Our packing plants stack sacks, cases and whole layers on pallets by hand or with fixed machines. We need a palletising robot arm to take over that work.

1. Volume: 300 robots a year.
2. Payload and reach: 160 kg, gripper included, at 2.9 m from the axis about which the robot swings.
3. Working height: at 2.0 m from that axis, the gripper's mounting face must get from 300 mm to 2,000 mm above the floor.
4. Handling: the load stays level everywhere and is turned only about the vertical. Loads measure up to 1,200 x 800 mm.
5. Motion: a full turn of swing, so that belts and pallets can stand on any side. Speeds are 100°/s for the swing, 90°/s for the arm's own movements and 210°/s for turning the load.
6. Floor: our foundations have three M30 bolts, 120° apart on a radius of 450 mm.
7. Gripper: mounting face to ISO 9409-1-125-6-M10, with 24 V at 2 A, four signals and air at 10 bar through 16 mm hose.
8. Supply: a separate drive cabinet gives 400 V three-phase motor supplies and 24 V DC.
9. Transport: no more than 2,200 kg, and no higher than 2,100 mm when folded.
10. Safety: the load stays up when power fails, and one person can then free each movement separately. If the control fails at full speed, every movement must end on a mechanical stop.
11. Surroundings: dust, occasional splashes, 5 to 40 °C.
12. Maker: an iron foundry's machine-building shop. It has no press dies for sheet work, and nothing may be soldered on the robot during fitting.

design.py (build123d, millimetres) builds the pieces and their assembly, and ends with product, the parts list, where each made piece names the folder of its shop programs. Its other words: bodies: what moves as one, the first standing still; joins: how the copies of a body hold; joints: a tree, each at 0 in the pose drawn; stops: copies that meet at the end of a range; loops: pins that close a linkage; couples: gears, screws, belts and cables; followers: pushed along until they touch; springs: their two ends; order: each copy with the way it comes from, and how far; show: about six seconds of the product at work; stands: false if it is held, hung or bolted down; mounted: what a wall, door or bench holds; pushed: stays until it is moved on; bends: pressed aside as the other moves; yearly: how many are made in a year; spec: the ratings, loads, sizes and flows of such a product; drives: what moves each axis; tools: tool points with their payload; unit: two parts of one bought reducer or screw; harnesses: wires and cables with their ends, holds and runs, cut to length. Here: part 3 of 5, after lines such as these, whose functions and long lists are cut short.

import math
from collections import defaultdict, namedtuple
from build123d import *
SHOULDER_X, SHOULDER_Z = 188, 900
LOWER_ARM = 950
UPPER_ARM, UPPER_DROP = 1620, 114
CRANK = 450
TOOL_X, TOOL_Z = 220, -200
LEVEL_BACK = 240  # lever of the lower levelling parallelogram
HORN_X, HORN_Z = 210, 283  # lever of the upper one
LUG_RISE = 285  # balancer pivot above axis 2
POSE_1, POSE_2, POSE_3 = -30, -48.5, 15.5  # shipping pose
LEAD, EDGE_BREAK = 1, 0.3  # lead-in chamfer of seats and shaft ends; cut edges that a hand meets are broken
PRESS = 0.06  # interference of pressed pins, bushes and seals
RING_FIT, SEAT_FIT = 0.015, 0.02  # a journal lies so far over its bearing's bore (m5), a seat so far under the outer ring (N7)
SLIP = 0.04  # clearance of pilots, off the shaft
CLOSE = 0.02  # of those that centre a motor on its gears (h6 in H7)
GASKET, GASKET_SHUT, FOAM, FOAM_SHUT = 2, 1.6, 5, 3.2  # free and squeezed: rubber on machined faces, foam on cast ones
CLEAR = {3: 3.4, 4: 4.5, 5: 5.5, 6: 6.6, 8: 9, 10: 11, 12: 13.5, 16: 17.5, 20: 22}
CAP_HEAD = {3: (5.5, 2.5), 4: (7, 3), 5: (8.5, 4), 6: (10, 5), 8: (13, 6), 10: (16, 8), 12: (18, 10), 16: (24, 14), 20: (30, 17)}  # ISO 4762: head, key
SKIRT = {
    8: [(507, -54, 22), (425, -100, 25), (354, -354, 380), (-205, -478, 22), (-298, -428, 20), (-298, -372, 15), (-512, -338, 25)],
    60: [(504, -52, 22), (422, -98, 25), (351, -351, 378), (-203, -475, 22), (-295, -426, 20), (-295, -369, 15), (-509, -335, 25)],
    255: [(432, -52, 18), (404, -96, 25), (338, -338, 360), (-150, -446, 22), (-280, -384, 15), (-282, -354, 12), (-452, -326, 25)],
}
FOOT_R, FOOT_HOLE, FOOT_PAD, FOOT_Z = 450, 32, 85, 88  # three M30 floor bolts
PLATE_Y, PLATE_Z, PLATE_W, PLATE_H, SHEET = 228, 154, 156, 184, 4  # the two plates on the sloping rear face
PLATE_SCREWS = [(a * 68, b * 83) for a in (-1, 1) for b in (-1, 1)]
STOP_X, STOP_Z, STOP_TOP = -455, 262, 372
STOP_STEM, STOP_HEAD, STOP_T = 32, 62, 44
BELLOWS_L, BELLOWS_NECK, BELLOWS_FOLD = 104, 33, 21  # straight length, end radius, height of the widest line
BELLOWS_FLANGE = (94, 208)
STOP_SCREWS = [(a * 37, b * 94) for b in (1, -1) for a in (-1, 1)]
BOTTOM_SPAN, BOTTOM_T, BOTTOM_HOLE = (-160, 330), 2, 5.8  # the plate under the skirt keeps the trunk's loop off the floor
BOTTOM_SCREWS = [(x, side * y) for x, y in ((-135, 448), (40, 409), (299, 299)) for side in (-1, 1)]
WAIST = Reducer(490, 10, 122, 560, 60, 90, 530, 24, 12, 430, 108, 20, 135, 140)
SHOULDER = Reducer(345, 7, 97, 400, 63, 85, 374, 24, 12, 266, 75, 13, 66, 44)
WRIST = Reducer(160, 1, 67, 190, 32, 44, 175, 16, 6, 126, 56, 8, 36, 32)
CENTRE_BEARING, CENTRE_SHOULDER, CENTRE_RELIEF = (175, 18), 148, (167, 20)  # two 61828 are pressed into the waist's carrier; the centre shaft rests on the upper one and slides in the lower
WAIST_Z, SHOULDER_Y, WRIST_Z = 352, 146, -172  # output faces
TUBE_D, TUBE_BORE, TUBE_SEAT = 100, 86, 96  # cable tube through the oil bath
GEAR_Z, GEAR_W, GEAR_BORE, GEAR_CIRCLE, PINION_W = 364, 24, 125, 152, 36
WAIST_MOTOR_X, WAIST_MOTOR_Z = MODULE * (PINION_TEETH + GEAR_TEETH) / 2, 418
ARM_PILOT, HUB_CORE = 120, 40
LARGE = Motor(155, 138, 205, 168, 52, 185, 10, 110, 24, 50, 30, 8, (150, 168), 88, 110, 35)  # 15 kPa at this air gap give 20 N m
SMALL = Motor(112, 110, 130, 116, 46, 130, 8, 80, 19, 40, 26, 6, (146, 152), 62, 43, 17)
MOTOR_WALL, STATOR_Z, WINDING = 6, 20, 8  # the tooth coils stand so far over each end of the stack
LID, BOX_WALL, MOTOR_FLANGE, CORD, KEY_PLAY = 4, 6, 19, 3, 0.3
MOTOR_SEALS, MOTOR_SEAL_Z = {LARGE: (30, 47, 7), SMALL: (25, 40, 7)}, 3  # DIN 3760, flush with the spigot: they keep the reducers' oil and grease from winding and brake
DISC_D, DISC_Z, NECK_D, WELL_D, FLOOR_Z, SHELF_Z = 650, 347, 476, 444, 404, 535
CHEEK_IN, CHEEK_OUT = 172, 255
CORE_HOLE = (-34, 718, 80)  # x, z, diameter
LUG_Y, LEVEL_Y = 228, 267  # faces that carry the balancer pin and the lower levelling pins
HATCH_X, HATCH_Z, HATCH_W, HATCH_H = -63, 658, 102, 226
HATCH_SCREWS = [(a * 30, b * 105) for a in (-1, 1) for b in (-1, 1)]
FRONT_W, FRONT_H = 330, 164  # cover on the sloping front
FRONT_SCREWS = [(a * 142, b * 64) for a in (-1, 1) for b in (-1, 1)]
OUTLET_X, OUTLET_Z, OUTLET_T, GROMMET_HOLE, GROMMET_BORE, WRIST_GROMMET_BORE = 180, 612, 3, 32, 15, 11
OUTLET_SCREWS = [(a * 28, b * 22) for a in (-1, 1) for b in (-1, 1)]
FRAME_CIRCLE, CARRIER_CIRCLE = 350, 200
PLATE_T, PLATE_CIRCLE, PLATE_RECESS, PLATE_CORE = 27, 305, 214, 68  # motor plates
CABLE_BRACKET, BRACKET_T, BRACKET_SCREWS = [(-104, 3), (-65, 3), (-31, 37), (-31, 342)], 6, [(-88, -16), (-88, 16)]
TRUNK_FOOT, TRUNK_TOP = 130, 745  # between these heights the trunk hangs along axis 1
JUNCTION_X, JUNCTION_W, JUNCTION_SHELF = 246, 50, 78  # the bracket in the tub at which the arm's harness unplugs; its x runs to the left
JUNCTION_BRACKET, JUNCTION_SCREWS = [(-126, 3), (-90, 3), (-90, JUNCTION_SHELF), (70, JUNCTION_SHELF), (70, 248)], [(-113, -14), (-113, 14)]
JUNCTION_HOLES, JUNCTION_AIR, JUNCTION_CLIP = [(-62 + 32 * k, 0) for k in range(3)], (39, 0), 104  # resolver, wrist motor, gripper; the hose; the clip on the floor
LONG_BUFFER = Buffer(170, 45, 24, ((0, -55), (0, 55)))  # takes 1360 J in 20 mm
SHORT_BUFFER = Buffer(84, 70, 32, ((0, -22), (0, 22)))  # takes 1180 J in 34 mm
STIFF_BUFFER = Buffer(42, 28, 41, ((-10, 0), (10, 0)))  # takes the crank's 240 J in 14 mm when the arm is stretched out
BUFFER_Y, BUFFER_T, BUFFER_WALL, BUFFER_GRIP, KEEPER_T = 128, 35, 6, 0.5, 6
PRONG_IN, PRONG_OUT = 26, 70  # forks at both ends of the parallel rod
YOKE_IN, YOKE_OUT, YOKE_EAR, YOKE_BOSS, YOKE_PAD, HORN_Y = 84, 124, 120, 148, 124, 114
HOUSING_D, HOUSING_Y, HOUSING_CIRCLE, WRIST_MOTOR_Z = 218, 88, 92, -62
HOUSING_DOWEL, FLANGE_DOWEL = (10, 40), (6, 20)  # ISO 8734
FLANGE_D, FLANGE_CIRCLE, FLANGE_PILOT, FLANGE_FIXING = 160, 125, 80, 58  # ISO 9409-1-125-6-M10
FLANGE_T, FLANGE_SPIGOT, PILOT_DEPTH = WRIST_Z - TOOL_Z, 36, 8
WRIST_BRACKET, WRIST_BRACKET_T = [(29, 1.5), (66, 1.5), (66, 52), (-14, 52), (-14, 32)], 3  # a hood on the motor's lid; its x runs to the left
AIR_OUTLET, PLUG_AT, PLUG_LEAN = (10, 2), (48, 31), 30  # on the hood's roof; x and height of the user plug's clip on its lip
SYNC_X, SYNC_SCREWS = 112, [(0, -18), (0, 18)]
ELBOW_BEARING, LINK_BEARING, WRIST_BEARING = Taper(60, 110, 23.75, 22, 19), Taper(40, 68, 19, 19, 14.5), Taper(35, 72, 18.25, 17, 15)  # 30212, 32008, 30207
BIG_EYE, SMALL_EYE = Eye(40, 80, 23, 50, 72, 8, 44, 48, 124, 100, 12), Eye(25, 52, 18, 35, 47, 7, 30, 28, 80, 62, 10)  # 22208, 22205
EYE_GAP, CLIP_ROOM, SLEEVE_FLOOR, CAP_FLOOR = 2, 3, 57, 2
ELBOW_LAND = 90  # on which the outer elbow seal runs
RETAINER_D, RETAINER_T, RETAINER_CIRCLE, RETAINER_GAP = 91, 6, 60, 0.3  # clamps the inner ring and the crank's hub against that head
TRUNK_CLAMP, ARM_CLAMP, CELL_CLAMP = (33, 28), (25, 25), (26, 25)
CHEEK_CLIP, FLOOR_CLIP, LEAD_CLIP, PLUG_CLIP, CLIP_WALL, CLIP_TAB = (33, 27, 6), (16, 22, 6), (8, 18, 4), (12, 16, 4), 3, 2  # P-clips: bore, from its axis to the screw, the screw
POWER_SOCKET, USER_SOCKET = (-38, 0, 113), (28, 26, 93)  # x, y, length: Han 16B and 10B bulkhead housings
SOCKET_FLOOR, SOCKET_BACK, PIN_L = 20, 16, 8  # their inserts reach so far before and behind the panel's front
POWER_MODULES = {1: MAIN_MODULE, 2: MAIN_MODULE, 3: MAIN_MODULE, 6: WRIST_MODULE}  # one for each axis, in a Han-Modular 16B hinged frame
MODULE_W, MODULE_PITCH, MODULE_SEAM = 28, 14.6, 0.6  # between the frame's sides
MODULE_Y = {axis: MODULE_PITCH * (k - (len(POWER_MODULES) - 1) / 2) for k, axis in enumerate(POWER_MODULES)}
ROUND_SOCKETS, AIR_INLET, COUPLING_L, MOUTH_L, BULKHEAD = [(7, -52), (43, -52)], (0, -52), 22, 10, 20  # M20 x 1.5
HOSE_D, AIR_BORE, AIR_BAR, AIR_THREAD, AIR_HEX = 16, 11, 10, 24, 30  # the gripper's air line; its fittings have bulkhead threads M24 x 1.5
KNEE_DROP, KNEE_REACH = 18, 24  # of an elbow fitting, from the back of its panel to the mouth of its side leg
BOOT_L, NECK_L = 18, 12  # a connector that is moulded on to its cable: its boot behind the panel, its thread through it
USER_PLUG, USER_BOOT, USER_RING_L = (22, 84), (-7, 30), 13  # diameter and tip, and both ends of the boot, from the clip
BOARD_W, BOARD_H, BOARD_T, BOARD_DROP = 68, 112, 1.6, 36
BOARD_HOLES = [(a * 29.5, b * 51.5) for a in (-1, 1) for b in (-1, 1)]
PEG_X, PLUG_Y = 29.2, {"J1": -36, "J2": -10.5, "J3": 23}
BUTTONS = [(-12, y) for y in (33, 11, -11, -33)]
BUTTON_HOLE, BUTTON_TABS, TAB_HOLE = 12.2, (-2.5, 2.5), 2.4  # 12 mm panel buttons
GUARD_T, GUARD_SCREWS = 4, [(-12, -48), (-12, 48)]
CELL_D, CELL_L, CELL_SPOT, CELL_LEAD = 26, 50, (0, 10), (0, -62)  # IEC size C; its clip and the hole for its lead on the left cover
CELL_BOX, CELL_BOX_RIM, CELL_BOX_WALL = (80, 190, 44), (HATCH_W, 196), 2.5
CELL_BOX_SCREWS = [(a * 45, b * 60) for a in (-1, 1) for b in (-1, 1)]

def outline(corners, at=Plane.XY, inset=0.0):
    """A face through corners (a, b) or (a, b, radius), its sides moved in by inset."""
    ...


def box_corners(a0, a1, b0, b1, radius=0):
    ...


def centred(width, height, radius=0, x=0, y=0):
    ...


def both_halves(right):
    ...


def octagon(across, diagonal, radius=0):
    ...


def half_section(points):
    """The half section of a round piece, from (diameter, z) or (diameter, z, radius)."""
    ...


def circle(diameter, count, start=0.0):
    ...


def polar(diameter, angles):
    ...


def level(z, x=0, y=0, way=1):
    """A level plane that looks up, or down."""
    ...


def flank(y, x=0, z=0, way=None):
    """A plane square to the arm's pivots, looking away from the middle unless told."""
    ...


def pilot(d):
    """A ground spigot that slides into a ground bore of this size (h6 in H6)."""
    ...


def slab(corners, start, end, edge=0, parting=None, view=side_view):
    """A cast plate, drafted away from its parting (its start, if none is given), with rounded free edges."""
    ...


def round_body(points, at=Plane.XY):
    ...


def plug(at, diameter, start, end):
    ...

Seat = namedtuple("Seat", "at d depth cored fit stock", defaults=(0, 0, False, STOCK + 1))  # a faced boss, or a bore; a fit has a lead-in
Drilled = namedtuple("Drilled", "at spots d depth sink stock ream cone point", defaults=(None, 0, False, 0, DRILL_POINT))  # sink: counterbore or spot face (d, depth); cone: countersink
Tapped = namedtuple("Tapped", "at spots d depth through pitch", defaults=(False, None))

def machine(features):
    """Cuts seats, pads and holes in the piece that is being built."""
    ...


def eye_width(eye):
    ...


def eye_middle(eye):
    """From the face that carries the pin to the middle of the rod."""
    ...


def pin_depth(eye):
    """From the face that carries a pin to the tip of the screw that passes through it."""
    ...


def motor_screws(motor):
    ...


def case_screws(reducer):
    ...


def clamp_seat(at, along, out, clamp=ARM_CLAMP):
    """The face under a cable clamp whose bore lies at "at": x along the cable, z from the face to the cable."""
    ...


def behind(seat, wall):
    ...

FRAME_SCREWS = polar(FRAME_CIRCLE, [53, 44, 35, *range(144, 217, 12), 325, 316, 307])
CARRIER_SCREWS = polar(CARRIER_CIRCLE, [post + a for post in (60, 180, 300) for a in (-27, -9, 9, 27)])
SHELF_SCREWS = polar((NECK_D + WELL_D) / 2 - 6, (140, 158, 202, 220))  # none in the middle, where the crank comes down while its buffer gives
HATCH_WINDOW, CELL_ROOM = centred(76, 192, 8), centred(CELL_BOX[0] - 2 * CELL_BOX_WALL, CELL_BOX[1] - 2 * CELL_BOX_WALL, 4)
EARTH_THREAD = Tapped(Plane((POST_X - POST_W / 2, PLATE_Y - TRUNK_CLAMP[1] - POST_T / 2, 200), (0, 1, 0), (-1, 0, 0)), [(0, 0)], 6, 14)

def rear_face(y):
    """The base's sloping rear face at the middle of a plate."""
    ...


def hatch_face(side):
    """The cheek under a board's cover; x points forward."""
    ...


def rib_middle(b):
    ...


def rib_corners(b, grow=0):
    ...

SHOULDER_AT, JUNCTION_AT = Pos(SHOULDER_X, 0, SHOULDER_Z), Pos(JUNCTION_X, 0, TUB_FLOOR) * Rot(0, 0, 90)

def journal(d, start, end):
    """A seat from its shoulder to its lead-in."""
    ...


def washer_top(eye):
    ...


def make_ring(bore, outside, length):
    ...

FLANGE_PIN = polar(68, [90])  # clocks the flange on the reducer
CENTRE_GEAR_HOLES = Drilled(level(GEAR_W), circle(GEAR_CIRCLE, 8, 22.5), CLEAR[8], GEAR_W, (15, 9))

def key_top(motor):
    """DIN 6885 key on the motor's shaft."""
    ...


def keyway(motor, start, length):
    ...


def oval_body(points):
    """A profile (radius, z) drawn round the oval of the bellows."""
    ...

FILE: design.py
def bellows_skin():
    with BuildPart() as skin:
        add(oval_body([(BELLOWS_NECK, 0), (BELLOWS_NECK, 10, 2), (49, BELLOWS_FOLD, 6), (34, 36, 5), (26, 29)]))
        add(make_flat(centred(*BELLOWS_FLANGE, 3), GASKET))
    return skin.part


def bellows_room():
    with BuildPart() as room:
        add(oval_body([(BELLOWS_NECK - 2, 0), (BELLOWS_NECK - 2, 11, 4), (45.9, 21.3, 4), (33.9, 33.3, 3), (26.8, 27)]))
        extrude(outline(centred(STOP_T - 0.8, STOP_STEM - 0.8), level(20)), 9, (0, 0, 1))  # grips the stem
        add([plug(level(0, *spot), CLEAR[6], 0, GASKET) for spot in STOP_SCREWS])
    return room.part


def make_stop_bellows():
    with BuildPart() as bellows:
        add(bellows_skin())
        add(bellows_room(), mode=Mode.SUBTRACT)
    return bellows.part


# ================================================================ sheet pieces and boards
def make_flat(corners, thickness, holes=(), windows=()):
    """A laser-cut plate; holes are (diameter, places)."""
    with BuildPart() as plate:
        with BuildSketch():
            add(outline(corners))
            for d, places in holes:
                with Locations(*places):
                    Circle(d / 2, mode=Mode.SUBTRACT)
            for window in windows:
                add(outline(window), mode=Mode.SUBTRACT)
        extrude(amount=thickness, dir=(0, 0, 1))
    return plate.part


def socket_screws(x, y, length):
    return [(x + a * 16, y + b * (length / 2 - 5)) for a in (-1, 1) for b in (-1, 1)]


SOCKET_THREADS = Tapped(level(SHEET), socket_screws(*POWER_SOCKET) + socket_screws(*USER_SOCKET), 4, SHEET, True)
GUARD_THREADS = Tapped(level(SHEET), GUARD_SCREWS, 4, SHEET, True)
CELL_BOX_THREADS = Tapped(level(SHEET), CELL_BOX_SCREWS, 4, SHEET, True)


def make_connector_plate():
    with BuildPart() as plate:
        add(make_flat(centred(PLATE_W, PLATE_H, 8), SHEET, [(CLEAR[6], PLATE_SCREWS), (BULKHEAD + 0.5, ROUND_SOCKETS)], [centred(35, length - 28, 3, x, y) for x, y, length in (POWER_SOCKET, USER_SOCKET)]))
        machine([SOCKET_THREADS])
    return plate.part


def make_air_plate():
    return make_flat(centred(PLATE_W, PLATE_H, 8), SHEET, [(CLEAR[6], PLATE_SCREWS), (AIR_THREAD + 0.5, [AIR_INLET])])


def make_bottom_plate():
    with BuildPart() as plate:
        with BuildSketch() as plan:
            add(outline(both_halves(SKIRT[min(SKIRT)]), inset=4))
            add(outline(box_corners(*BOTTOM_SPAN, -2 * FOOT_R, 2 * FOOT_R)), mode=Mode.INTERSECT)
            fillet([v for v in plan.vertices() if round(v.X) in BOTTOM_SPAN], 10)
            with Locations(*BOTTOM_SCREWS):
                Circle(BOTTOM_HOLE / 2, mode=Mode.SUBTRACT)
        extrude(amount=BOTTOM_T)
    return plate.part


def make_front_cover():
    return make_flat(centred(FRONT_W, FRONT_H, 8), SHEET, [(CLEAR[6], FRONT_SCREWS)])


def make_well_cover():
    with BuildPart() as cover:
        with BuildSketch() as plan:
            Circle(NECK_D / 2 - 1)
            add(outline(box_corners(-NECK_D, -45, -CHEEK_IN + 4, CHEEK_IN - 4)), mode=Mode.INTERSECT)
            fillet(plan.vertices(), 6)
            with Locations(*SHELF_SCREWS):
                Circle(CLEAR[6] / 2, mode=Mode.SUBTRACT)
        extrude(amount=SHEET)
    return cover.part


def make_brake_cover():
    with BuildPart() as cover:
        add(make_flat(centred(HATCH_W, HATCH_H, 8), SHEET, [(CLEAR[6], HATCH_SCREWS), (CLEAR[3], BOARD_HOLES), (BUTTON_HOLE, BUTTONS)]))
        machine([GUARD_THREADS])
    return cover.part


def make_button_guard():
    return make_flat(centred(24, 110, 6, BUTTONS[0][0]), GUARD_T, [(18, BUTTONS), (CLEAR[4], GUARD_SCREWS)])


def make_measuring_cover():
    with BuildPart() as cover:
        add(make_flat(centred(HATCH_W, HATCH_H, 8), SHEET, [(CLEAR[6], [*HATCH_SCREWS, CELL_SPOT]), (CLEAR[3], [(x, y + BOARD_DROP) for x, y in BOARD_HOLES]), (24, [CELL_LEAD])]))
        machine([CELL_BOX_THREADS])
    return cover.part


def make_brake_board():
    return make_flat(centred(BOARD_W, BOARD_H), BOARD_T, [(3.2, BOARD_HOLES), (TAB_HOLE, [(x + tab, y) for x, y in BUTTONS for tab in BUTTON_TABS])])


def make_measuring_board():
    pegs = [(PEG_X, y + step) for ref, y in PLUG_Y.items() for step in ((-2.35, 2.35) if ref == "J1" else (-9.85, 9.85))]  # Micro-Fit 43045
    return make_flat(centred(BOARD_W, BOARD_H), BOARD_T, [(3.2, BOARD_HOLES), (3, pegs)])


def box_outline(motor):
    return octagon(motor.box, motor.corners[1], 12)


def lid_screws(motor):
    return circle(motor.box - 14, 4, 45)


def make_motor_lid(motor):
    return make_flat(box_outline(motor), LID, [(CLEAR[4], lid_screws(motor))])


def keeper_holes(b):
    return Drilled(level(KEEPER_T), b.screws, CLEAR[6], KEEPER_T + 1, cone=2.24 * 6)


def make_keeper(b):
    with BuildPart() as keeper:
        add(Pos(-rib_middle(b), 0) * make_flat(rib_corners(b, BUFFER_WALL - 1), KEEPER_T))
        machine([keeper_holes(b)])
    return keeper.part


def make_bellows_plate():
    width, length = BELLOWS_FLANGE
    with BuildPart() as plate:
        add(make_flat(box_corners(-width / 2, width / 2, 0.5, length / 2, 3), 3, [(CLEAR[6], STOP_SCREWS[:2])]))
        with BuildSketch():
            SlotCenterToCenter(BELLOWS_L, 2 * BELLOWS_NECK + 1, 90)
        extrude(amount=3, mode=Mode.SUBTRACT)
    return plate.part


def make_bearing_retainer():
    with BuildPart() as retainer:
        with BuildSketch():
            Circle(RETAINER_D / 2)
            with PolarLocations(RETAINER_CIRCLE / 2, 4):
                Circle(CLEAR[6] / 2, mode=Mode.SUBTRACT)
        extrude(amount=RETAINER_T)
    return retainer.part


def make_outlet_plate():
    return make_flat(centred(70, 58, 8), OUTLET_T, [(CLEAR[4], OUTLET_SCREWS), (GROMMET_HOLE, [(0, 0)])])


def make_lid_gasket(motor):
    return make_flat(box_outline(motor), GASKET, [(CLEAR[4], lid_screws(motor))], [box_room(motor)])


def make_plate_gasket():
    return make_flat(centred(PLATE_W, PLATE_H, 8), FOAM, [(CLEAR[6], PLATE_SCREWS)], [centred(PLATE_W - 26, PLATE_H - 26, 16)])


def make_hatch_gasket():
    return make_flat(centred(HATCH_W, HATCH_H, 8), GASKET, [(CLEAR[6], HATCH_SCREWS)], [HATCH_WINDOW])


def make_battery_gasket():
    return make_flat(centred(*CELL_BOX_RIM, 6), GASKET, [(CLEAR[4], CELL_BOX_SCREWS)], [CELL_ROOM])


SYNC_TICKS = [((-25, y), (-11 if y == 0 else -17, y)) for y in range(-20, 21, 5)]


def make_sync_plate():
    with BuildPart() as plate:
        add(make_flat(centred(54, 60, 3), 2, [(CLEAR[4], SYNC_SCREWS)]))
        for (x0, y), (x1, _) in SYNC_TICKS:
            extrude(outline(box_corners(x0, x1, y - 0.08, y + 0.08), level(2)), 0.3, (0, 0, -1), mode=Mode.SUBTRACT)
    return plate.part


def bent_strip(line, thickness, width):
    """A strip bent along its middle line (x, z), with an inside radius of one thickness."""
    with BuildPart() as strip:
        with BuildSketch(Plane.XZ):
            with BuildLine():
                FilletPolyline(*line, radius=1.5 * thickness)
            trace(line_width=thickness)
        extrude(amount=width / 2, both=True)
    return strip.part


FRAME_CLAMP = clamp_seat((0, 0, TRUNK_TOP), (0, 0, 1), (1, 0, 0), TRUNK_CLAMP)  # as high as the lower arm allows: the trunk hangs from it along axis 1
JUNCTION_CLAMP = Plane((JUNCTION_BRACKET[-1][0] - BRACKET_T / 2, 14, JUNCTION_BRACKET[-1][1] - 12), (0, 1, 2), (-1, 0, 0))  # aims the arm's harness at axis 2, between the legs
BRACKET_W, WRIST_BRACKET_W = 54, SMALL.box
HOOD_ROOF = level(WRIST_BRACKET[2][1] + WRIST_BRACKET_T / 2)
HOOD_LIP = Plane((WRIST_BRACKET[-1][0] - WRIST_BRACKET_T / 2, 0, 0), (0, -1, 0), (-1, 0, 0))
PLUG_CLIP_SEAT = Plane(HOOD_LIP.location * Pos(*PLUG_AT) * Rot(0, 0, 90 - PLUG_LEAN) * Pos(0, PLUG_CLIP[1]))


def cable_bracket_holes():
    return [Drilled(level(BRACKET_T), BRACKET_SCREWS, CLEAR[6], BRACKET_T), Drilled(Plane(FRAME_CLAMP.origin - (0, 0, WAIST_MOTOR_Z), z_dir=FRAME_CLAMP.z_dir), [(0, 0)], CLEAR[6], BRACKET_T)]


def make_cable_bracket():
    with BuildPart() as bracket:
        add(bent_strip(CABLE_BRACKET, BRACKET_T, BRACKET_W))
        machine(cable_bracket_holes())
    return bracket.part


def junction_bracket_holes():
    shelf = level(JUNCTION_SHELF + BRACKET_T / 2)
    return [Drilled(level(BRACKET_T), JUNCTION_SCREWS, CLEAR[6], BRACKET_T), Drilled(shelf, JUNCTION_HOLES, BULKHEAD + 0.5, BRACKET_T), Drilled(shelf, [JUNCTION_AIR], AIR_THREAD + 0.5, BRACKET_T), Drilled(JUNCTION_CLAMP, [(0, 0)], CLEAR[6], BRACKET_T)]


def make_junction_bracket():
    with BuildPart() as bracket:
        add(bent_strip(JUNCTION_BRACKET, BRACKET_T, JUNCTION_W))
        machine(junction_bracket_holes())
    return bracket.part


def wrist_bracket_holes():
    feet, t = [s for s in lid_screws(SMALL) if s[0] > 0], WRIST_BRACKET_T
    return [Drilled(level(t), feet, CLEAR[4], t), Drilled(PLUG_CLIP_SEAT, [(0, 0)], CLEAR[4], t), Drilled(HOOD_ROOF, [AIR_OUTLET], AIR_THREAD + 0.5, t), Drilled(HOOD_ROOF, feet, 11, t)]  # the last let the driver through


def make_wrist_bracket():
    with BuildPart() as bracket:
        add(bent_strip(WRIST_BRACKET, WRIST_BRACKET_T, WRIST_BRACKET_W))
        machine(wrist_bracket_holes())
    return bracket.part


# ================================================================ bought: cycloidal reducers, their teeth left plain
def gear_room(r):
    """Where the discs run, between the two main bearings."""
    return r.start + 12 + r.bearing, r.length - r.bearing


def posts(r, grow=0):
    inner, outer = 0.64 * r.carrier, 0.93 * r.carrier - 16
    return [outline([*polar(outer, (a - 36, a - 18, a, a + 18, a + 36)), *polar(inner, (a + 36, a + 12, a - 12, a - 36))], inset=-grow) for a in (60, 180, 300)]


def seal_groove(bore, z, way):
    """For an O-ring that is squeezed by a fifth against a flat face."""
    revolve(half_section(box_corners(bore - 1, bore + 2 * CORD + 1, z, z + way * 0.8 * CORD)), Axis.Z, mode=Mode.SUBTRACT)


# every ring lies between the oil and the screw holes, but the shoulder carrier's holes are open to the oil and have a ring on each side
CASE_RINGS = {WAIST: [(WAIST.body + 8, WAIST.flange_end, -1)], SHOULDER: [(SHOULDER.carrier + 14, SHOULDER.end, -1)], WRIST: []}
CARRIER_RINGS = {WAIST: [FRAME_CIRCLE - 32], SHOULDER: [CARRIER_CIRCLE - 48, CARRIER_CIRCLE + 35], WRIST: []}
WRIST_RING = WRIST.body - 2 * CORD  # the housing's bore centres it on the machined ledge


def case_threads(r):
    return [Tapped(level(r.end), circle(PLATE_CIRCLE, 8, 22.5), 10, 20)] if r is SHOULDER else []


def carrier_threads(r):
    return {WAIST: [Tapped(level(0, way=-1), FRAME_SCREWS, 16, 32)], WRIST: [Tapped(level(0, way=-1), circle(FLANGE_FIXING, 6), 12, 16), Drilled(level(0, way=-1), FLANGE_PIN, FLANGE_DOWEL[0], 10)]}.get(r, [])


def make_reducer_case(r):
    low, high = gear_room(r)
    with BuildPart() as case:
        revolve(half_section([(r.carrier + 14, r.start), *journal(pilot(r.body), r.flange_start, r.start)[::-1], (r.flange, r.flange_start), (r.flange, r.flange_end), *journal(pilot(r.body), r.flange_end, r.end), (r.carrier + 14, r.end)]), Axis.Z)
        with BuildSketch(level(low)), PolarLocations(r.carrier / 2 + 6, 40):  # ring pins
            Circle(4)
        extrude(amount=high - low)
        for groove in CASE_RINGS[r]:
            seal_groove(*groove)
        machine([Drilled(level(r.flange_end), case_screws(r), CLEAR[r.screw], r.flange_end - r.flange_start), *case_threads(r)])
    return case.part


def make_reducer_carrier(r):
    low, high = gear_room(r)
    bore, seat = r.pinion + 2, r.carrier - 18
    with BuildPart() as carrier:
        revolve(half_section([(0, 0), *journal(pilot(r.carrier), low - r.bearing, 0)[::-1], (seat, low - r.bearing), (seat, low), (0, low)]), Axis.Z)
        revolve(half_section(box_corners(bore, seat, high, r.length)), Axis.Z)
        for post in posts(r):
            extrude(Pos(0, 0, low) * post, high - low, (0, 0, 1))
        if r is SHOULDER:
            revolve(half_section([(0, 0), *journal(pilot(ARM_PILOT), 0, -5), (0, -5)]), Axis.Z)
        for ring in CARRIER_RINGS[r]:
            seal_groove(ring, 0, 1)
        centre = [cut for face in (level(0, way=-1), level(r.length)) for cut in (Seat(face, CENTRE_BEARING[0] - SEAT_FIT, CENTRE_BEARING[1]), Seat(face, *CENTRE_RELIEF))]
        holes = {SHOULDER: [Drilled(level(r.length), CARRIER_SCREWS, CLEAR[16], r.length)], WAIST: [Seat(level(r.length), bore, r.length), *centre], WRIST: [Seat(level(0, way=-1), FLANGE_SPIGOT, 5, 0, True, 0)]}
        machine([*holes[r], *[Seat(level(r.length, x, y), r.crank * 0.4, r.length - low + 3) for x, y in circle(2 * r.crank, 3)], *carrier_threads(r)])
    return carrier.part


def disc_thickness(r):
    low, high = gear_room(r)
    return (high - low) / 2 - 0.5


def make_cycloid_disc(r):
    with BuildPart() as disc:
        with BuildSketch():
            Circle(r.carrier / 2 + 1.5)
            Circle(r.pinion / 2 + 3, mode=Mode.SUBTRACT)
            with PolarLocations(r.crank, 3):
                Circle(r.crank * 0.3, mode=Mode.SUBTRACT)
            add(posts(r, 2), mode=Mode.SUBTRACT)
        extrude(amount=disc_thickness(r))
    return disc.part


def make_crankshaft(r):
    low, high = gear_room(r)
    pin, cam, spur = r.crank * 0.4, r.crank * 0.6, 2 * r.crank - r.pinion - 0.5
    with BuildPart() as shaft:
        revolve(half_section([(0, low - 3), (pin, low - 3), (pin, low), (cam, low), (cam, high), (pin, high), (pin, r.length + 2), (spur, r.length + 2), (spur, r.length + 11), (0, r.length + 11)]), Axis.Z)
    return shaft.part


def make_main_race(r, outer):
    """One ring of an angular-contact main bearing; the inner one carries the rollers."""
    bore, outside, w = r.carrier - 18, r.carrier + 14, r.bearing
    with BuildPart() as race:
        revolve(half_section([(outside, 0), (outside, w), (bore + 12.2, w), (bore + 22.2, 0)] if outer else [(bore, 0), (bore + 22, 0), (bore + 12, w), (bore, w)]), Axis.Z)
    return race.part


GEAR_END = 14


def make_input_gear(r, motor):
    """In the motor's coordinates."""
    top = motor.keyed - motor.reach
    with BuildPart() as gear:
        revolve(half_section([(0, -motor.reach - GEAR_END), (r.pinion, -motor.reach - GEAR_END), (r.pinion, top), (motor.shaft + 2 * LEAD, top), (motor.shaft, top - LEAD), (motor.shaft, -motor.reach), (0, -motor.reach)]), Axis.Z)
        machine([Drilled(level(-motor.reach - GEAR_END, way=-1), [(0, 0)], CLEAR[motor.key], GEAR_END, (CAP_HEAD[motor.key][0] + 2, GEAR_END - 5))])
        keyway(motor, -motor.reach, motor.keyed)
    return gear.part


CENTRE_SHAFT_THREADS = Tapped(level(WAIST_Z - GEAR_Z, way=-1), CENTRE_GEAR_HOLES.spots, 8, 10.5, True)


def make_centre_shaft():
    seat, end = WAIST_Z - GEAR_Z, WAIST.length + 11
    with BuildPart() as shaft:
        revolve(half_section([(TUBE_D + 6, seat - 20), *journal(GEAR_BORE - SLIP, seat, seat - 20)[::-1], (172, seat), (172, -1.5), (CENTRE_SHOULDER, -1.5), (CENTRE_SHOULDER, 0), (WAIST.pinion, 0), (WAIST.pinion, end), (TUBE_D + 6, end)]), Axis.Z)
        machine([CENTRE_SHAFT_THREADS])
    return shaft.part


def make_centre_bearing():
    return make_ring(WAIST.pinion + SLIP, *CENTRE_BEARING)  # rings and balls in one


# ================================================================ bought: servo motors
def motor_inside(m):
    """Bore, and where stator, rear bearing, brake and resolver begin."""
    bearing = STATOR_Z + m.stack + 2 * WINDING + 2
    return m.body - 2 * MOTOR_WALL, STATOR_Z, bearing, bearing + 14, bearing + 14 + m.brake


def socket_y(m):
    return m.box / 2 - BOX_WALL - 14


def box_room(m):
    return octagon(m.box - 2 * BOX_WALL, m.box - 28, 6)


def cable_entry(m):
    return Plane((0, -m.box / 2, m.length + m.depth / 2), (1, 0, 0), (0, -1, 0))


def lid_threads(m):
    return [Tapped(level(m.length + m.depth), lid_screws(m), 4, 12)]


def make_motor_housing(m):
    bore, stator, bearing, brake, resolver = motor_inside(m)
    with BuildPart() as housing:
        extrude(outline(octagon(m.flange, m.circle + 2.2 * m.screw, 3)), MOTOR_FLANGE)
        extrude(outline(octagon(m.body, m.corners[0], 8)), m.length)
        extrude(outline(box_outline(m), level(m.length - 4)), m.depth + 4)
        with BuildSketch(level(MOTOR_FLANGE)), PolarLocations(m.circle, 4, 45):  # flutes let the driver down to the flange's screws
            SlotCenterToCenter(m.circle, CAP_HEAD[m.screw][0] + 0.8)
        extrude(amount=m.length + m.depth, mode=Mode.SUBTRACT)
        extrude(outline(box_room(m), level(m.length + 2)), m.depth, mode=Mode.SUBTRACT)
        add(plug(Plane.XY, 58, resolver, resolver + 18))  # over the resolver
        extrude(outline(box_corners(-25, 25, socket_y(m), m.box / 2 - 4), level(m.length)), m.depth / 2 + 10)  # power and signal sockets
        extrude(outline(centred(30, 44, 2, 0, 0.7 * m.length), Plane.YZ.offset(m.body / 2)), 0.8, (1, 0, 0))  # rating plate
        revolve(half_section([(0, 0), *journal(m.spigot - CLOSE, 0, -4), (0, -4)]), Axis.Z)
        race, seal = 2 * m.shaft + 14, MOTOR_SEALS[m][1]
        revolve(half_section([(0, -4), (seal, -4), (seal, MOTOR_SEAL_Z), (seal - 6, MOTOR_SEAL_Z), (seal - 6, 4), (race, 4), (race, 18), (bore, 18), (bore, bearing), (race, bearing), (race, brake), (bore, brake), (bore, resolver), (52, resolver), (52, resolver + 16), (0, resolver + 16)]), Axis.Z, mode=Mode.SUBTRACT)
        seal_groove(m.spigot + 8, 0, 1)
        machine([Drilled(level(MOTOR_FLANGE), motor_screws(m), CLEAR[m.screw], MOTOR_FLANGE), Seat(cable_entry(m), GROMMET_HOLE, BOX_WALL + 5), *lid_threads(m)])
    return housing.part


def make_motor_stator(m):
    bore, low = motor_inside(m)[0], STATOR_Z + WINDING
    with BuildPart() as stator:
        revolve(half_section(box_corners(m.air, bore, low, low + m.stack)), Axis.Z)
        revolve(half_section(box_corners(m.air + 4, bore - 8, STATOR_Z, low + m.stack + WINDING, 5)), Axis.Z)
    return stator.part


def shaft_thread(m):
    return [Tapped(level(0.3 - m.reach, way=-1), [(0, 0)], m.key, 20)]


def make_motor_rotor(m):
    _, _, bearing, _, resolver = motor_inside(m)
    d, magnets, shoulder, low = m.shaft + 6, m.air - 2, m.keyed - m.reach, STATOR_Z + WINDING
    high, end = low + m.stack, resolver + 14
    with BuildPart() as rotor:
        revolve(half_section([(0, 0.3 - m.reach), *journal(m.shaft, shoulder, 0.3 - m.reach)[::-1], (d, shoulder), (d, 18), (d + 8, 18), (d + 8, low), (magnets, low), (magnets, high), (d + 8, high), (d + 8, bearing), (d, bearing), (d, resolver), (24, resolver), (24, end), (0, end)]), Axis.Z)
        with BuildSketch(level(low)), PolarLocations((magnets + d) / 4, 8):  # windows in the laminations keep the inertia low
            Circle((magnets - d) / 4 - 6)
        extrude(amount=m.stack, mode=Mode.SUBTRACT)
        extrude(outline(box_corners(m.shaft / 2 - 3, key_top(m), -m.key / 2, m.key / 2), level(3 - m.reach)), m.keyed - 6)
        machine(shaft_thread(m))
    return rotor.part


def make_motor_bearing(m):
    return make_ring(m.shaft + 6.04, 2 * m.shaft + 14, 14)


def make_motor_brake(m):
    bore, _, _, start, end = motor_inside(m)
    with BuildPart() as brake:  # coil, armature plate, friction disc and end plate
        revolve(half_section([(m.shaft + 8, start), (bore - 8, start), (bore - 8, end - 9), (bore - 24, end - 9), (bore - 24, end - 5), (bore - 8, end - 5), (bore - 8, end - 2), (m.shaft + 8, end - 2)]), Axis.Z)
    return brake.part


def make_resolver():
    return make_ring(25, 52, 14)


# ================================================================ bought: bearings, seals and fasteners
ROLLER_LEAN = math.radians(12)


def taper_rollers(b):
    """Roller diameter, and the radius and height of the rollers' middle."""
    return 0.22 * (b.outside - b.bore), (b.bore + b.outside) / 4, b.width - 0.53 * b.cone


def make_taper_cup(b):
    roller, radius, z = taper_rollers(b)
    race = lambda h: 2 * (radius + (h - z) * math.tan(ROLLER_LEAN) + roller / 2 / math.cos(ROLLER_LEAN)) + 0.08
    with BuildPart() as cup:
        revolve(half_section([(race(0), 0), (b.outside, 0, 1.5), (b.outside, b.cup), (race(b.cup), b.cup)]), Axis.Z)
    return cup.part


def make_taper_cone(b):
    roller, radius, z = taper_rollers(b)
    race = lambda h: 2 * (radius + (h - z) * math.tan(ROLLER_LEAN) - roller / 2 / math.cos(ROLLER_LEAN)) + 0.6
    front, rib = b.width - b.cone, b.width - 0.15 * b.cone
    with BuildPart() as cone:
        revolve(half_section([(b.bore, front), (race(front), front), (race(rib), rib), (race(rib) + 0.7 * roller, rib), (race(rib) + 0.7 * roller, b.width), (b.bore, b.width, 1.5)]), Axis.Z)
        with PolarLocations(radius, 16), Locations(Pos(0, 0, z) * Rot(0, math.degrees(ROLLER_LEAN), 0)):
            Cylinder(roller / 2, 0.64 * b.cone)
    return cone.part


def barrel_race(bore, outside, width, h, way):
    """Diameter of a spherical roller bearing's outer or inner raceway, h from its middle; drawn as two cones."""
    return (bore + outside) / 2 - 2 * (h - width / 4) * math.tan(ROLLER_LEAN) + way * 0.22 * (outside - bore) / math.cos(ROLLER_LEAN)


def make_spherical_outer(bore, outside, width):
    race = lambda h: barrel_race(bore, outside, width, h, 1) + 0.08
    with BuildPart() as ring:
        revolve(half_section([(race(width / 2), 0), (outside, 0, 1), (outside, width, 1), (race(width / 2), width), (race(0), width / 2)]), Axis.Z)
    return ring.part


def make_spherical_inner(bore, outside, width):
    race = lambda h: barrel_race(bore, outside, width, h, -1) + 0.6
    with BuildPart() as ring:
        revolve(half_section([(race(width / 2), 0), (bore, 0, 1), (bore, width, 1), (race(width / 2), width), (race(0), width / 2)]), Axis.Z)
        for row in (-1, 1):
            with PolarLocations((bore + outside) / 4, 14, 6 * row), Locations(Pos(0, 0, width / 2 + row * width / 4) * Rot(0, -row * math.degrees(ROLLER_LEAN), 0)):
                Cylinder(0.11 * (outside - bore), 0.36 * width)
    return ring.part


def make_lip_seal(shaft, outside, width):
    """Its air side lies on z = 0."""
    with BuildPart() as seal:
        revolve(half_section([(shaft + 2, 0), (outside + PRESS, 0, 0.5), (outside + PRESS, width, 0.5), (outside - 4, width), (outside - 4, 2), (shaft + 5, 2), (shaft + 5, width - 1), (shaft + 1, width - 1), (shaft, width - 2), (shaft, width - 3)]), Axis.Z)
    return seal.part


def make_output_seal(r):
    """Its lip is drawn unstretched, 1 mm into the carrier."""
    return make_lip_seal(pilot(r.carrier) - 2, r.carrier + 14, 10)


def make_circlip(groove, thickness, width):
    with BuildPart() as clip:  # sprung into its groove
        with BuildSketch():
            Circle(groove / 2)
            with Locations((0, -0.2 * width)):
                Circle(groove / 2 - 0.8 * width, mode=Mode.SUBTRACT)
            with Locations(*polar(groove - 1.6 * width, (-105, -75))):
                Circle(0.6 * width)
                Circle(0.22 * width, mode=Mode.SUBTRACT)
            Rectangle(1.5 * width, groove, align=(Align.CENTER, Align.MAX), mode=Mode.SUBTRACT)
        extrude(amount=thickness)
    return clip.part


def make_dowel(d, length):
    with BuildPart() as dowel:  # m6
        revolve(half_section([(0, 0), (d - 1, 0), (d + 0.012, 2), (d + 0.012, length - 0.5), (d - 1, length), (0, length)]), Axis.Z)
    return dowel.part


def make_grease_nipple():
    with BuildPart() as nipple:  # DIN 71412 A
        revolve(half_section([(0, -5.5), (5, -5.5), (6, -5), (6, 3), (4.9, 4.4), (4.9, 5.8), (6.5, 6.8), (6.5, 7.9), (3.2, 10.5), (0, 10.5)]), Axis.Z)
        extrude(outline(circle(8.1, 6)), 3)
    return nipple.part


def make_o_ring(bore):
    with BuildPart() as ring:
        Torus((bore + CORD) / 2, CORD / 2)
    return ring.part


LOCK_NUTS = {"KM12": (60, 2, 80, 11), "KM8": (40, 1.5, 58, 9), "KM7": (35, 1.5, 52, 8)}  # DIN 981: thread, pitch, outside, width


def make_lock_nut(thread, pitch, outside, width):
    with BuildPart() as nut:
        revolve(half_section([(thread, 0), (outside - 7, 0), (outside, 2), (outside, width), (thread, width)]), Axis.Z)
        with PolarLocations(outside / 2, 4):
            Box(5, 6, 3 * width, mode=Mode.SUBTRACT)
    return nut.part


def make_cap_screw(d, length):
    head, key = CAP_HEAD[d]
    with BuildPart() as screw:
        revolve(half_section([(0, -length), (d - 1, -length), (d, 0.5 - length), (d, 0), (head, 0), (head, 0.9 * d), (0.88 * head, d), (0, d)]), Axis.Z)
        extrude(outline(circle(key / math.cos(math.pi / 6), 6), level(0.45 * d)), d, mode=Mode.SUBTRACT)
    return screw.part


def make_countersunk_screw(d, length):
    with BuildPart() as screw:
        revolve(half_section([(0, -length), (0.8 * d, -length), (d, 0.1 * d - length), (d, -0.62 * d), (2.24 * d, 0), (0, 0)]), Axis.Z)
        extrude(outline(circle(0.7 * d, 6), level(-0.44 * d)), d, mode=Mode.SUBTRACT)
    return screw.part


def make_oil_plug(d, length):
    with BuildPart() as stopper:
        revolve(half_section([(0, -length), (d - 1, -length), (d, 0.5 - length), (d, 0), (0, 0)]), Axis.Z)  # DIN 906, its taper drawn straight
        extrude(outline(circle(0.58 * d, 6), level(-length / 2)), length, mode=Mode.SUBTRACT)
    return stopper.part


def make_tail_buffer(d, height, screw, length):
    with BuildPart() as rubber:
        revolve(half_section([(0, -length), *journal(screw, 0, -length)[::-1], (d, 0), (d, height, 3), (0, height)]), Axis.Z)
    return rubber.part


def make_dipstick():
    with BuildPart() as stick:
        tip = WAIST_Z + 6 - WAIST_MOTOR_Z
        revolve(half_section([(0, tip), (5, tip), (5, -12), (19, -12), (20, -11.5), (20, 0), (26, 0), (26, 3), (18, 3), (18, 18, 2), (0, 18)]), Axis.Z)
        extrude(outline(circle(25.4, 6), level(3)), 8)
    return stick.part


def make_core_plug():
    with BuildPart() as stopper:
        d = CORE_HOLE[2]
        revolve(half_section([(0, -1), (d - 8, -1), (d - 8, -14), (d - 2, -14), (d + 2, -11), (d + 2, 0), (d + 8, 0), (d + 8, 2, 1), (0, 2)]), Axis.Z)
    return stopper.part


def make_hexagon(across, bore, length, edge):
    """A standoff or a panel nut."""
    with BuildPart() as piece:
        Cylinder(0.59 * across, length, align=(Align.CENTER, Align.CENTER, Align.MIN))
        chamfer(piece.edges().filter_by(GeomType.CIRCLE), edge)
        with BuildSketch():
            RegularPolygon(across / 2, 6, major_radius=False, rotation=30)
            Circle(bore / 2, mode=Mode.SUBTRACT)
        extrude(amount=length, mode=Mode.INTERSECT)
    return piece.part


# ================================================================ bought: wiring parts
def make_cable_clamp(bore, height):
    with BuildPart() as clamp:
        Cylinder(6.5, height, align=(Align.CENTER, Align.CENTER, Align.MIN))
        with Locations(Pos(0, 0, height) * Rot(0, 90, 0)):
            Cylinder(bore / 2 + 4, 18)
            Cylinder(bore / 2, 18, mode=Mode.SUBTRACT)
        Cylinder(3, 21, mode=Mode.SUBTRACT)
    return clamp.part


def make_p_clip(bore, reach, screw):
    """The screw stands at the origin, and the cable runs along x on its right."""
    height, width = bore / 2 + CLIP_WALL, 2 * screw + 3
    with BuildPart() as clip:
        with BuildSketch(Plane.YZ):
            add(outline(box_corners(-reach, width / 2, 0, CLIP_TAB)))
            with Locations((-reach, height)):
                Circle(height)
                Circle(bore / 2, mode=Mode.SUBTRACT)
        extrude(amount=width / 2, both=True)
        machine([Drilled(level(CLIP_TAB), [(0, 0)], CLEAR[screw], CLIP_TAB)])
    return clip.part


def make_grommet(hole, bore):
    with BuildPart() as grommet:
        revolve(half_section([(bore, -9), (hole - 1, -9), (hole + 2, -7), (hole + 2, 0), (hole + 6, 0), (hole + 6, 3, 2), (bore, 3)]), Axis.Z)  # a bore for each cable, drawn as one
    return grommet.part

def make_heavy_socket(length, inserts):
    """A bulkhead housing; inserts are (y, insert)."""
    with BuildPart() as socket:
        extrude(outline(centred(43, length, 5)), 5)
        extrude(outline(centred(40, length - 22, 7)), 30)
        extrude(outline(centred(34, length - 30, 3)), -SOCKET_BACK)
        with BuildSketch(level(14)):  # locking lever
            add(outline(box_corners(-5, 31, 9 - length / 2, length / 2 - 9, 4)))
            add(outline(box_corners(-9, 27, 11.5 - length / 2, length / 2 - 11.5, 2)), mode=Mode.SUBTRACT)
        extrude(amount=12)
        for side in (-1, 1):  # its hooks over the cover
            extrude(outline([(side * (length / 2 - y), z) for y, z in ((10, 14), (7.5, 14), (7.5, 41), (16, 41), (16, 39), (10, 39))], Plane.YZ), 5, both=True)
        extrude(outline(centred(33, length - 29, 4), level(SOCKET_FLOOR)), 10, mode=Mode.SUBTRACT)
        with BuildSketch(level(SOCKET_FLOOR)):
            for y, insert in inserts:
                with Locations((0, y)), Locations(*insert.spots):
                    Circle(insert.pin / 2)
        extrude(amount=PIN_L)
        machine([Drilled(level(5), socket_screws(0, 0, length), CLEAR[4], 5)])
    return socket.part


def make_power_socket():
    with BuildPart() as socket:
        add(make_heavy_socket(POWER_SOCKET[2], [(MODULE_Y[axis], module) for axis, module in POWER_MODULES.items()]))
        with BuildSketch(level(SOCKET_FLOOR)):  # seams round the modules; their contacts' shrouds are left off
            Rectangle(MODULE_W + MODULE_SEAM, len(POWER_MODULES) * MODULE_PITCH + MODULE_SEAM)
            with Locations(*[(0, y) for y in MODULE_Y.values()]):
                Rectangle(MODULE_W - MODULE_SEAM, MODULE_PITCH - MODULE_SEAM, mode=Mode.SUBTRACT)
        extrude(amount=-1, mode=Mode.SUBTRACT)
    return socket.part


def make_socket_cover(length):
    with BuildPart() as cover:
        extrude(outline(centred(42, length - 20, 8), level(30)), 9)
        fillet(cover.edges().group_by(Axis.Z)[-1], 4)
        extrude(outline(centred(32.8, length - 29.2, 4), level(30)), -3)
        extrude(outline(centred(28, length - 34, 2), level(27)), 9, mode=Mode.SUBTRACT)
    return cover.part


def make_bulkhead(body, length, mouth):
    """A round socket, which a nut holds in its panel."""
    with BuildPart() as fitting:
        revolve(half_section([(0, -14), (BULKHEAD, -14), (BULKHEAD, 0), (28, 0), (28, 5), (body, 6), (body, length, 1), (mouth, length), (mouth, length - MOUTH_L), (0, length - MOUTH_L)]), Axis.Z)
    return fitting.part


def make_moulded_connector(body, length):
    """It comes on its cable, goes through its panel from behind, and is held by a nut in front."""
    with BuildPart() as connector:
        revolve(half_section([(0, -BOOT_L), (12, -BOOT_L, 1), (BULKHEAD, -4), (28, -4, 1), (28, 0), (BULKHEAD, 0), (BULKHEAD, NECK_L), (body, NECK_L + 1), (body, length, 1), (12, length), (12, length - 1), (0, length - 1)]), Axis.Z)
    return connector.part


def make_user_plug():
    (body, tip), (tail, neck), boot = USER_PLUG, USER_BOOT, PLUG_CLIP[0]
    nose = [(body - 4, tip - USER_RING_L), (body - 4, tip - 3), (body - 2, tip - 3), (body - 2, tip), (body - 6, tip), (body - 6, tip - 1), (0, tip - 1)]
    with BuildPart() as connector:
        revolve(half_section([(0, tail), (boot, tail, 1), (boot, neck - 4), (body, neck + 4, 4), (body, tip - USER_RING_L, 1), *nose]), Axis.Z)
    return connector.part


def make_coupling_ring():
    d = USER_PLUG[0]
    with BuildPart() as ring:
        revolve(half_section([(d - 4, 0), (d + 2, 0, 1), (d + 2, USER_RING_L, 1), (d - 2, USER_RING_L), (d - 2, USER_RING_L - 3), (d - 4, USER_RING_L - 3)]), Axis.Z)
    return ring.part


def make_signal_socket():
    with BuildPart() as socket:
        add(make_bulkhead(25, 28, 19))
        extrude(outline(centred(31, 31, 3)), 3)
    return socket.part


def air_way(mouth, length):
    """The push-in mouth of a fitting, and the bore behind it."""
    return round_body([(0, 0), (HOSE_D + 0.2, 0), (HOSE_D + 0.2, -MOUTH_L), (AIR_BORE, -MOUTH_L), (AIR_BORE, -length), (0, -length)], mouth)


def make_air_coupling():
    with BuildPart() as coupling:
        add(Pos(0, 0, -COUPLING_L) * make_ring(AIR_BORE, AIR_THREAD, 2 * COUPLING_L))
        add(make_hexagon(AIR_HEX, HOSE_D, 6, 1))
        add([air_way(level(way * COUPLING_L, way=way), COUPLING_L) for way in (-1, 1)], mode=Mode.SUBTRACT)
    return coupling.part


KNEE_MOUTH = Plane((KNEE_REACH, 0, -KNEE_DROP), (0, 1, 0), (1, 0, 0))


def make_air_elbow():
    with BuildPart() as elbow:
        foot = -KNEE_DROP - AIR_THREAD / 2
        revolve(half_section([(0, foot), (AIR_THREAD, foot, 1), (AIR_THREAD, COUPLING_L, 1), (0, COUPLING_L)]), Axis.Z)
        add([Pos(0, 0, -5) * make_hexagon(AIR_HEX, HOSE_D, 5, 1), plug(KNEE_MOUTH, HOSE_D + 5, -KNEE_REACH, 0)])
        add(plug(level(-KNEE_DROP), HOSE_D - 2, -HOSE_D / 2, HOSE_D / 2), mode=Mode.SUBTRACT)  # where the two bores meet
        add([air_way(level(COUPLING_L), COUPLING_L + KNEE_DROP - HOSE_D / 2), air_way(KNEE_MOUTH, KNEE_REACH)], mode=Mode.SUBTRACT)
    return elbow.part


def make_battery():
    with BuildPart() as cell:
        revolve(half_section([(0, -CELL_L / 2), (CELL_D, -CELL_L / 2, 2), (CELL_D, CELL_L / 2, 2), (0, CELL_L / 2)]), Axis.Z)
    return cell.part


def make_battery_box():
    with BuildPart() as box:
        add(slab(centred(*CELL_BOX[:2], 6.5), 0, CELL_BOX[2], 4, view=level))
        add(make_flat(centred(*CELL_BOX_RIM, 6), CELL_BOX_WALL, [(CLEAR[4], CELL_BOX_SCREWS)]))
        add(slab(CELL_ROOM, 0, CELL_BOX[2] - CELL_BOX_WALL, 1.5, view=level), mode=Mode.SUBTRACT)
    return box.part


def make_button():
    with BuildPart() as button:  # body and cap in one
        revolve(half_section([(0, -18), (10, -18), (10, -12), (12, -12), (12, 0), (14, 0), (14, 0.7), (12.4, 1.5), (9.4, 1.5), (9.4, 0), (9, 0), (9, 3.5, 0.3), (0, 3.5)]), Axis.Z)
        with Locations(*[(tab, 0, -20.5) for tab in BUTTON_TABS]):
            Box(0.5, 2.2, 5)
    return button.part


SEALS = {
    "Tube seal": (TUBE_D, TUBE_D + 20, 12), "Elbow seal": (70, 90, 10), "Elbow outer seal": (ELBOW_LAND, ELBOW_BEARING.outside, 8), "Link seal": (50, 68, 8), "Wrist seal": (45, 62, 8),
    **{f"{size} eye {side} seal": (eye.collar, outside, eye.seal) for size, eye in (("Large", BIG_EYE), ("Small", SMALL_EYE)) for side, outside in (("inner", eye.lip), ("outer", eye.outside))},
}
O_RINGS = sorted({SMALL.spigot + 8, LARGE.spigot + 8, WRIST_RING, *(bore for r in (WAIST, SHOULDER) for bore in (CASE_RINGS[r][0][0], *CARRIER_RINGS[r]))})


# ================================================================ where the links stand
BASE_AT, FRAME_AT = Rot(0, 0, -POSE_1), Location()
LOWER_AT, CRANK_AT = (Pos(SHOULDER_X, 0, SHOULDER_Z) * Rot(0, angle, 0) for angle in (POSE_2, POSE_3))
LINK_AT = Pos((LOWER_AT * Pos(0, 0, LOWER_ARM)).position)
UPPER_AT = LINK_AT * Rot(0, POSE_3, 0)
YOKE_AT = Pos((UPPER_AT * Pos(UPPER_ARM, 0, -UPPER_DROP)).position)
HOUSING_AT = YOKE_AT * Pos(TOOL_X, 0, 0)
PARALLEL_AT = Pos((CRANK_AT * Pos(-CRANK, 0, 0)).position) * Rot(0, POSE_2, 0)
LOWER_ROD_AT = Pos(SHOULDER_X - LEVEL_BACK, -LEVEL_Y - eye_middle(BIG_EYE), SHOULDER_Z) * Rot(0, POSE_2, 0)
UPPER_ROD_AT = LINK_AT * Pos(HORN_X, -HORN_Y - eye_middle(SMALL_EYE), HORN_Z) * Rot(0, POSE_3 + math.degrees(math.atan2(UPPER_DROP, UPPER_ARM)), 0)
BALANCER_Y = LUG_Y + eye_middle(SMALL_EYE)
BALANCER_SPAN = Vector(SHOULDER_X, 0, SHOULDER_Z + LUG_RISE) - LINK_AT.position
BALANCER_AT = LINK_AT * Pos(0, BALANCER_Y, 0) * Rot(0, math.degrees(math.atan2(BALANCER_SPAN.X, BALANCER_SPAN.Z)), 0)  # z runs from the elbow to the lug
PISTON_ROD_AT = BALANCER_AT * Pos(0, 0, BALANCER_SPAN.length) * Rot(0, 180, 0)


# ================================================================ fitting: every copy's place, body, join and step
# Screws are class 12.9, countersunk ones 10.9; they, the stub shafts and the balancer's studs go in with thread locker.
PLACES, BODIES, JOINS, SCREWS = defaultdict(list), defaultdict(list), [], {}
UP, DOWN, LEFT, RIGHT = Vector(0, 0, 1), Vector(0, 0, -1), Vector(0, 1, 0), Vector(0, -1, 0)
FLIP = Rot(180, 0, 0)


def point(at, *xyz):
    return list((at * Pos(*xyz or (0, 0, 0))).position)


def heading(at, *xyz):
    return [round(v, 6) for v in (Vector(point(at, *xyz or (0, 0, 1))) - at.position).normalized()]


def rise(z):
    return Pos(0, 0, z)


def last(piece):
    return f"{piece}-{len(PLACES[piece])}"


def put(body, piece, places, way=None, travel=200, **joined):
    """Copies of a piece as one step; they come along their own z unless told. press="Base-1" and the like join them."""
    places, names = [places] if isinstance(places, Location) else places, []
    for at in places:
        PLACES[piece].append(at)
        names.append(last(piece))
    BODIES[body] += names
    JOINS.extend([name, other, kind] for name in names for kind, other in joined.items())
    return [{"put": names, "from": list(way or heading(places[0])), "travel": travel}]


def together(steps):
    return [{**steps[0], "put": [name for step in steps for name in step["put"]]}]


def led_in(step, at, *moves):
    return [{"put": step[0]["put"], "path": [list(Vector(point(at, *move)) - at.position) for move in moves]}]


def group(name, steps, way, travel):
    return [{"group": name, "steps": steps}, {"put": ["@" + name], "from": list(way), "travel": travel}]


def screws(body, d, length, at, spots=((0, 0),), kind="Screw"):
    name = f"{kind} M{d}x{length}"
    SCREWS[name] = {"bought": f"{'ISO4762' if kind == 'Screw' else 'ISO10642'} M{d}x{length}", "finish": ORANGE}
    return put(body, name, [at * Pos(*spot) for spot in spots], travel=length + 5)


def o_ring(body, bore, z, way, at):
    return put(body, f"O-ring {bore}", at * rise(z + way * 0.4 * CORD), heading(at, 0, 0, -way), 150)


def oil_plugs(body, at, ports):
    return put(body, "Oil plug", [at * ports.at.location * Pos(*spot) for spot in ports.spots], travel=30)


def cable_clamp(body, at, seat, wall, *moves, piece="Cable clamp"):
    step = put(body, piece, at * seat.location, travel=60)
    return (led_in(step, at, *moves) if moves else step) + screws(body, 6, wall + 8, at * behind(seat, wall).location, kind="Sunk screw" if wall > BRACKET_T else "Screw")


def bulkhead(body, piece, at, panel, nut="Panel nut"):
    return put(body, piece, at, travel=40) + put(body, nut, at * rise(-panel) * FLIP, travel=24)


def from_behind(body, piece, at, panel, nut="Panel nut"):
    """A connector or elbow that comes from behind the panel whose front is at "at", and its nut."""
    return put(body, piece, at * rise(-panel), heading(at * FLIP), 60) + put(body, nut, at, travel=55)


def reducer(name, r, at, case, carrier, way, travel, drive=()):
    low, high = gear_room(r)
    races = [at * rise(low - r.bearing), at * rise(r.length) * FLIP]
    return together(
        put(case, f"{name} reducer case", at, way, travel) + put(carrier, f"{name} reducer carrier", at)
        + put(case, f"{name} main bearing outer", races) + put(carrier, f"{name} main bearing inner", races) + put(case, f"{name} output seal", at * rise(r.start))
        + put(carrier, f"{name} cycloid disc", [at * rise(low), at * rise(high - disc_thickness(r))]) + put(carrier, f"{name} crankshaft", [at * Pos(*s) for s in circle(2 * r.crank, 3)]) + list(drive))


def input_gear(name, m, axis):
    at = MOTOR_AT[axis]
    return put(f"rotor {axis}", f"{name} input gear", at, heading(at * FLIP), 60) + screws(f"rotor {axis}", m.key, 20, at * rise(-m.reach - 5) * FLIP)


def motor(name, m, at, body, rotor, on_shaft, turn=0):
    bearing, resolver = motor_inside(m)[2], motor_inside(m)[4]
    steps = together(
        put(body, f"{name} motor housing", at) + put(body, f"{name} motor stator", at) + put(rotor, f"{name} motor rotor", at * Rot(0, 0, turn))
        + put(body, f"{name} motor bearing", [at * rise(4), at * rise(bearing)]) + put(body, f"{name} motor brake", at) + put(body, f"{name} motor resolver", at * rise(resolver + 2))
        + put(body, f"{name} motor seal", at * rise(MOTOR_SEAL_Z) * FLIP))
    steps += o_ring(body, m.spigot + 8, 0, 1, at) + put(body, GROMMETS[m], at * cable_entry(m).location, travel=40, press=last(f"{name} motor housing")) + on_shaft
    return group(rotor + " motor", steps, heading(at), 350) + screws(body, m.screw, 30, at * rise(MOTOR_FLANGE), motor_screws(m))


def gasket(body, piece, face, free=GASKET, shut=GASKET_SHUT):
    """Drawn at its free thickness, as deep in the cover as in the face."""
    return put(body, piece, face * rise((shut - free) / 2), travel=15)


def lid_top(m):
    return rise(m.length + m.depth + GASKET_SHUT + LID)


def lid(name, m, at, body, *moves):
    steps = gasket(body, f"{name} lid gasket", at * rise(m.length + m.depth)) + put(body, f"{name} motor lid", at * lid_top(m) * rise(-LID), travel=15)
    return [led_in([step], FRAME_AT, *moves)[0] for step in steps] if moves else steps


def buffer(body, at, b, seat):
    kind = {LONG_BUFFER: "Long", SHORT_BUFFER: "Short", STIFF_BUFFER: "Stiff"}[b]
    rib = at * seat.location * Pos(rib_middle(b), 0, BUFFER_T)
    return (put(body, f"{kind} buffer", at * seat.location, travel=60) + put(body, f"{kind} keeper", rib, travel=30)
            + screws(body, 6, 16, rib * rise(KEEPER_T), b.screws, "Sunk screw"))


def taper(name, at, cup, cone, housing, **on_shaft):
    return together(put(cup, f"{name} bearing cup", at, press=housing) + put(cone, f"{name} bearing cone", at, **on_shaft))


def spherical(name, at, outer, inner, housing, **on_shaft):
    return together(put(outer, f"{name} bearing outer", at, travel=80, press=housing) + put(inner, f"{name} bearing inner", at, **on_shaft))


def fill_eye(size, eye, pin, rod, rod_body, pin_body, **on_shaft):
    """Seals, greased bearing and circlip of a rod's eye; pin is the place of the pin that it will sit on."""
    return (put(rod_body, f"{size} eye inner seal", pin * rise(EYE_GAP), travel=80, press=rod)
            + spherical(f"{size} eye", pin * rise(eye_middle(eye) - eye.width / 2), rod_body, pin_body, rod, **on_shaft)
            + put(rod_body, f"{size} circlip", pin * rise(eye_middle(eye) + eye.width / 2), travel=40)
            + put(rod_body, f"{size} eye outer seal", pin * rise(EYE_GAP + eye_width(eye)) * FLIP, heading(pin), 60, press=rod))


def close_eye(size, eye, pin, body, length=None):
    """The screw reaches through the pin into the casting, unless its length is given."""
    seat = eye_middle(eye) + eye.width / 2
    top = seat + washer_top(eye)
    return put(body, f"{size} cover washer", pin * rise(seat), travel=40) + screws(body, eye.screw, length or round(top + pin_depth(eye)), pin * rise(top), kind="Sunk screw")


def fork_pin(body, at, **joined):
    return (put(body, "Fork pin", at, travel=150, **joined) + put(body, "Thrust sleeve", at * FLIP, travel=150)
            + screws(body, 10, 35, at * FLIP * rise(PRONG_OUT + 4), kind="Sunk screw"))


ORANGE, GROMMETS = "#e8590c paint", {LARGE: "Grommet", SMALL: "Wrist grommet"}
WAIST_AT = BASE_AT * rise(WAIST_Z) * FLIP
MOTOR_AT = {
    1: Pos(WAIST_MOTOR_X, 0, WAIST_MOTOR_Z) * Rot(0, 0, 180),
    2: flank(SHOULDER_Y + SHOULDER.end + PLATE_T - 4, SHOULDER_X, SHOULDER_Z).location * Rot(0, 0, 180),
    3: flank(-SHOULDER_Y - SHOULDER.end - PLATE_T + 4, SHOULDER_X, SHOULDER_Z).location,
    6: HOUSING_AT * rise(WRIST_MOTOR_Z) * Rot(0, 0, -90),
}
STOP_AT, EARTH_AT = BASE_AT * Pos(STOP_X, 0, STOP_Z), BASE_AT * EARTH_THREAD.at.location
CONNECTORS_AT, AIR_AT = (BASE_AT * rear_face(y).offset(FOAM_SHUT).location for y in (PLATE_Y, -PLATE_Y))
WRIST_LID_AT = HOUSING_AT * rise(WRIST_MOTOR_Z) * lid_top(SMALL)
WRIST_BRACKET_AT = WRIST_LID_AT * Rot(0, 0, 90)
AIR_OUTLET_AT, PLUG_CLIP_AT = WRIST_BRACKET_AT * HOOD_ROOF.location * Pos(*AIR_OUTLET) * Rot(0, 0, 90), WRIST_BRACKET_AT * PLUG_CLIP_SEAT.location
USER_PLUG_AT = PLUG_CLIP_AT * Pos(0, -PLUG_CLIP[1], PLUG_CLIP[0] / 2 + CLIP_WALL) * Rot(0, 90, 0)
LEAD_CLIP_AT = WRIST_LID_AT * Pos(*lid_screws(SMALL)[2]) * Rot(0, 0, 180)  # under the lid's rear right screw
SOCKETS_AT = [JUNCTION_AT * Pos(*spot, JUNCTION_SHELF + BRACKET_T / 2) for spot in JUNCTION_HOLES]
HOSE_JOINT_AT = JUNCTION_AT * Pos(*JUNCTION_AIR, JUNCTION_SHELF + BRACKET_T / 2) * Rot(0, 0, 45)  # its side leg looks past the waist motor
FLOOR_CLIP_AT = JUNCTION_AT * Pos(JUNCTION_CLIP, FLOOR_CLIP[1])
GLAND_AT = {side: flank(side * CHEEK_IN, OUTLET_X, OUTLET_Z, -side).location for side in (1, -1)}
BATTERY_SEAT = Plane(hatch_face(1).location * Pos(*CELL_SPOT, SHEET) * Rot(0, 0, -90))
OUTLET_AT = {side: flank(side * (CHEEK_OUT + OUTLET_T), OUTLET_X, OUTLET_Z).location for side in (1, -1)}
FRAME_PIN, LINK_PIN = flank(-LEVEL_Y, SHOULDER_X - LEVEL_BACK, SHOULDER_Z).location, LINK_AT * flank(-LEVEL_Y, -LEVEL_BACK).location
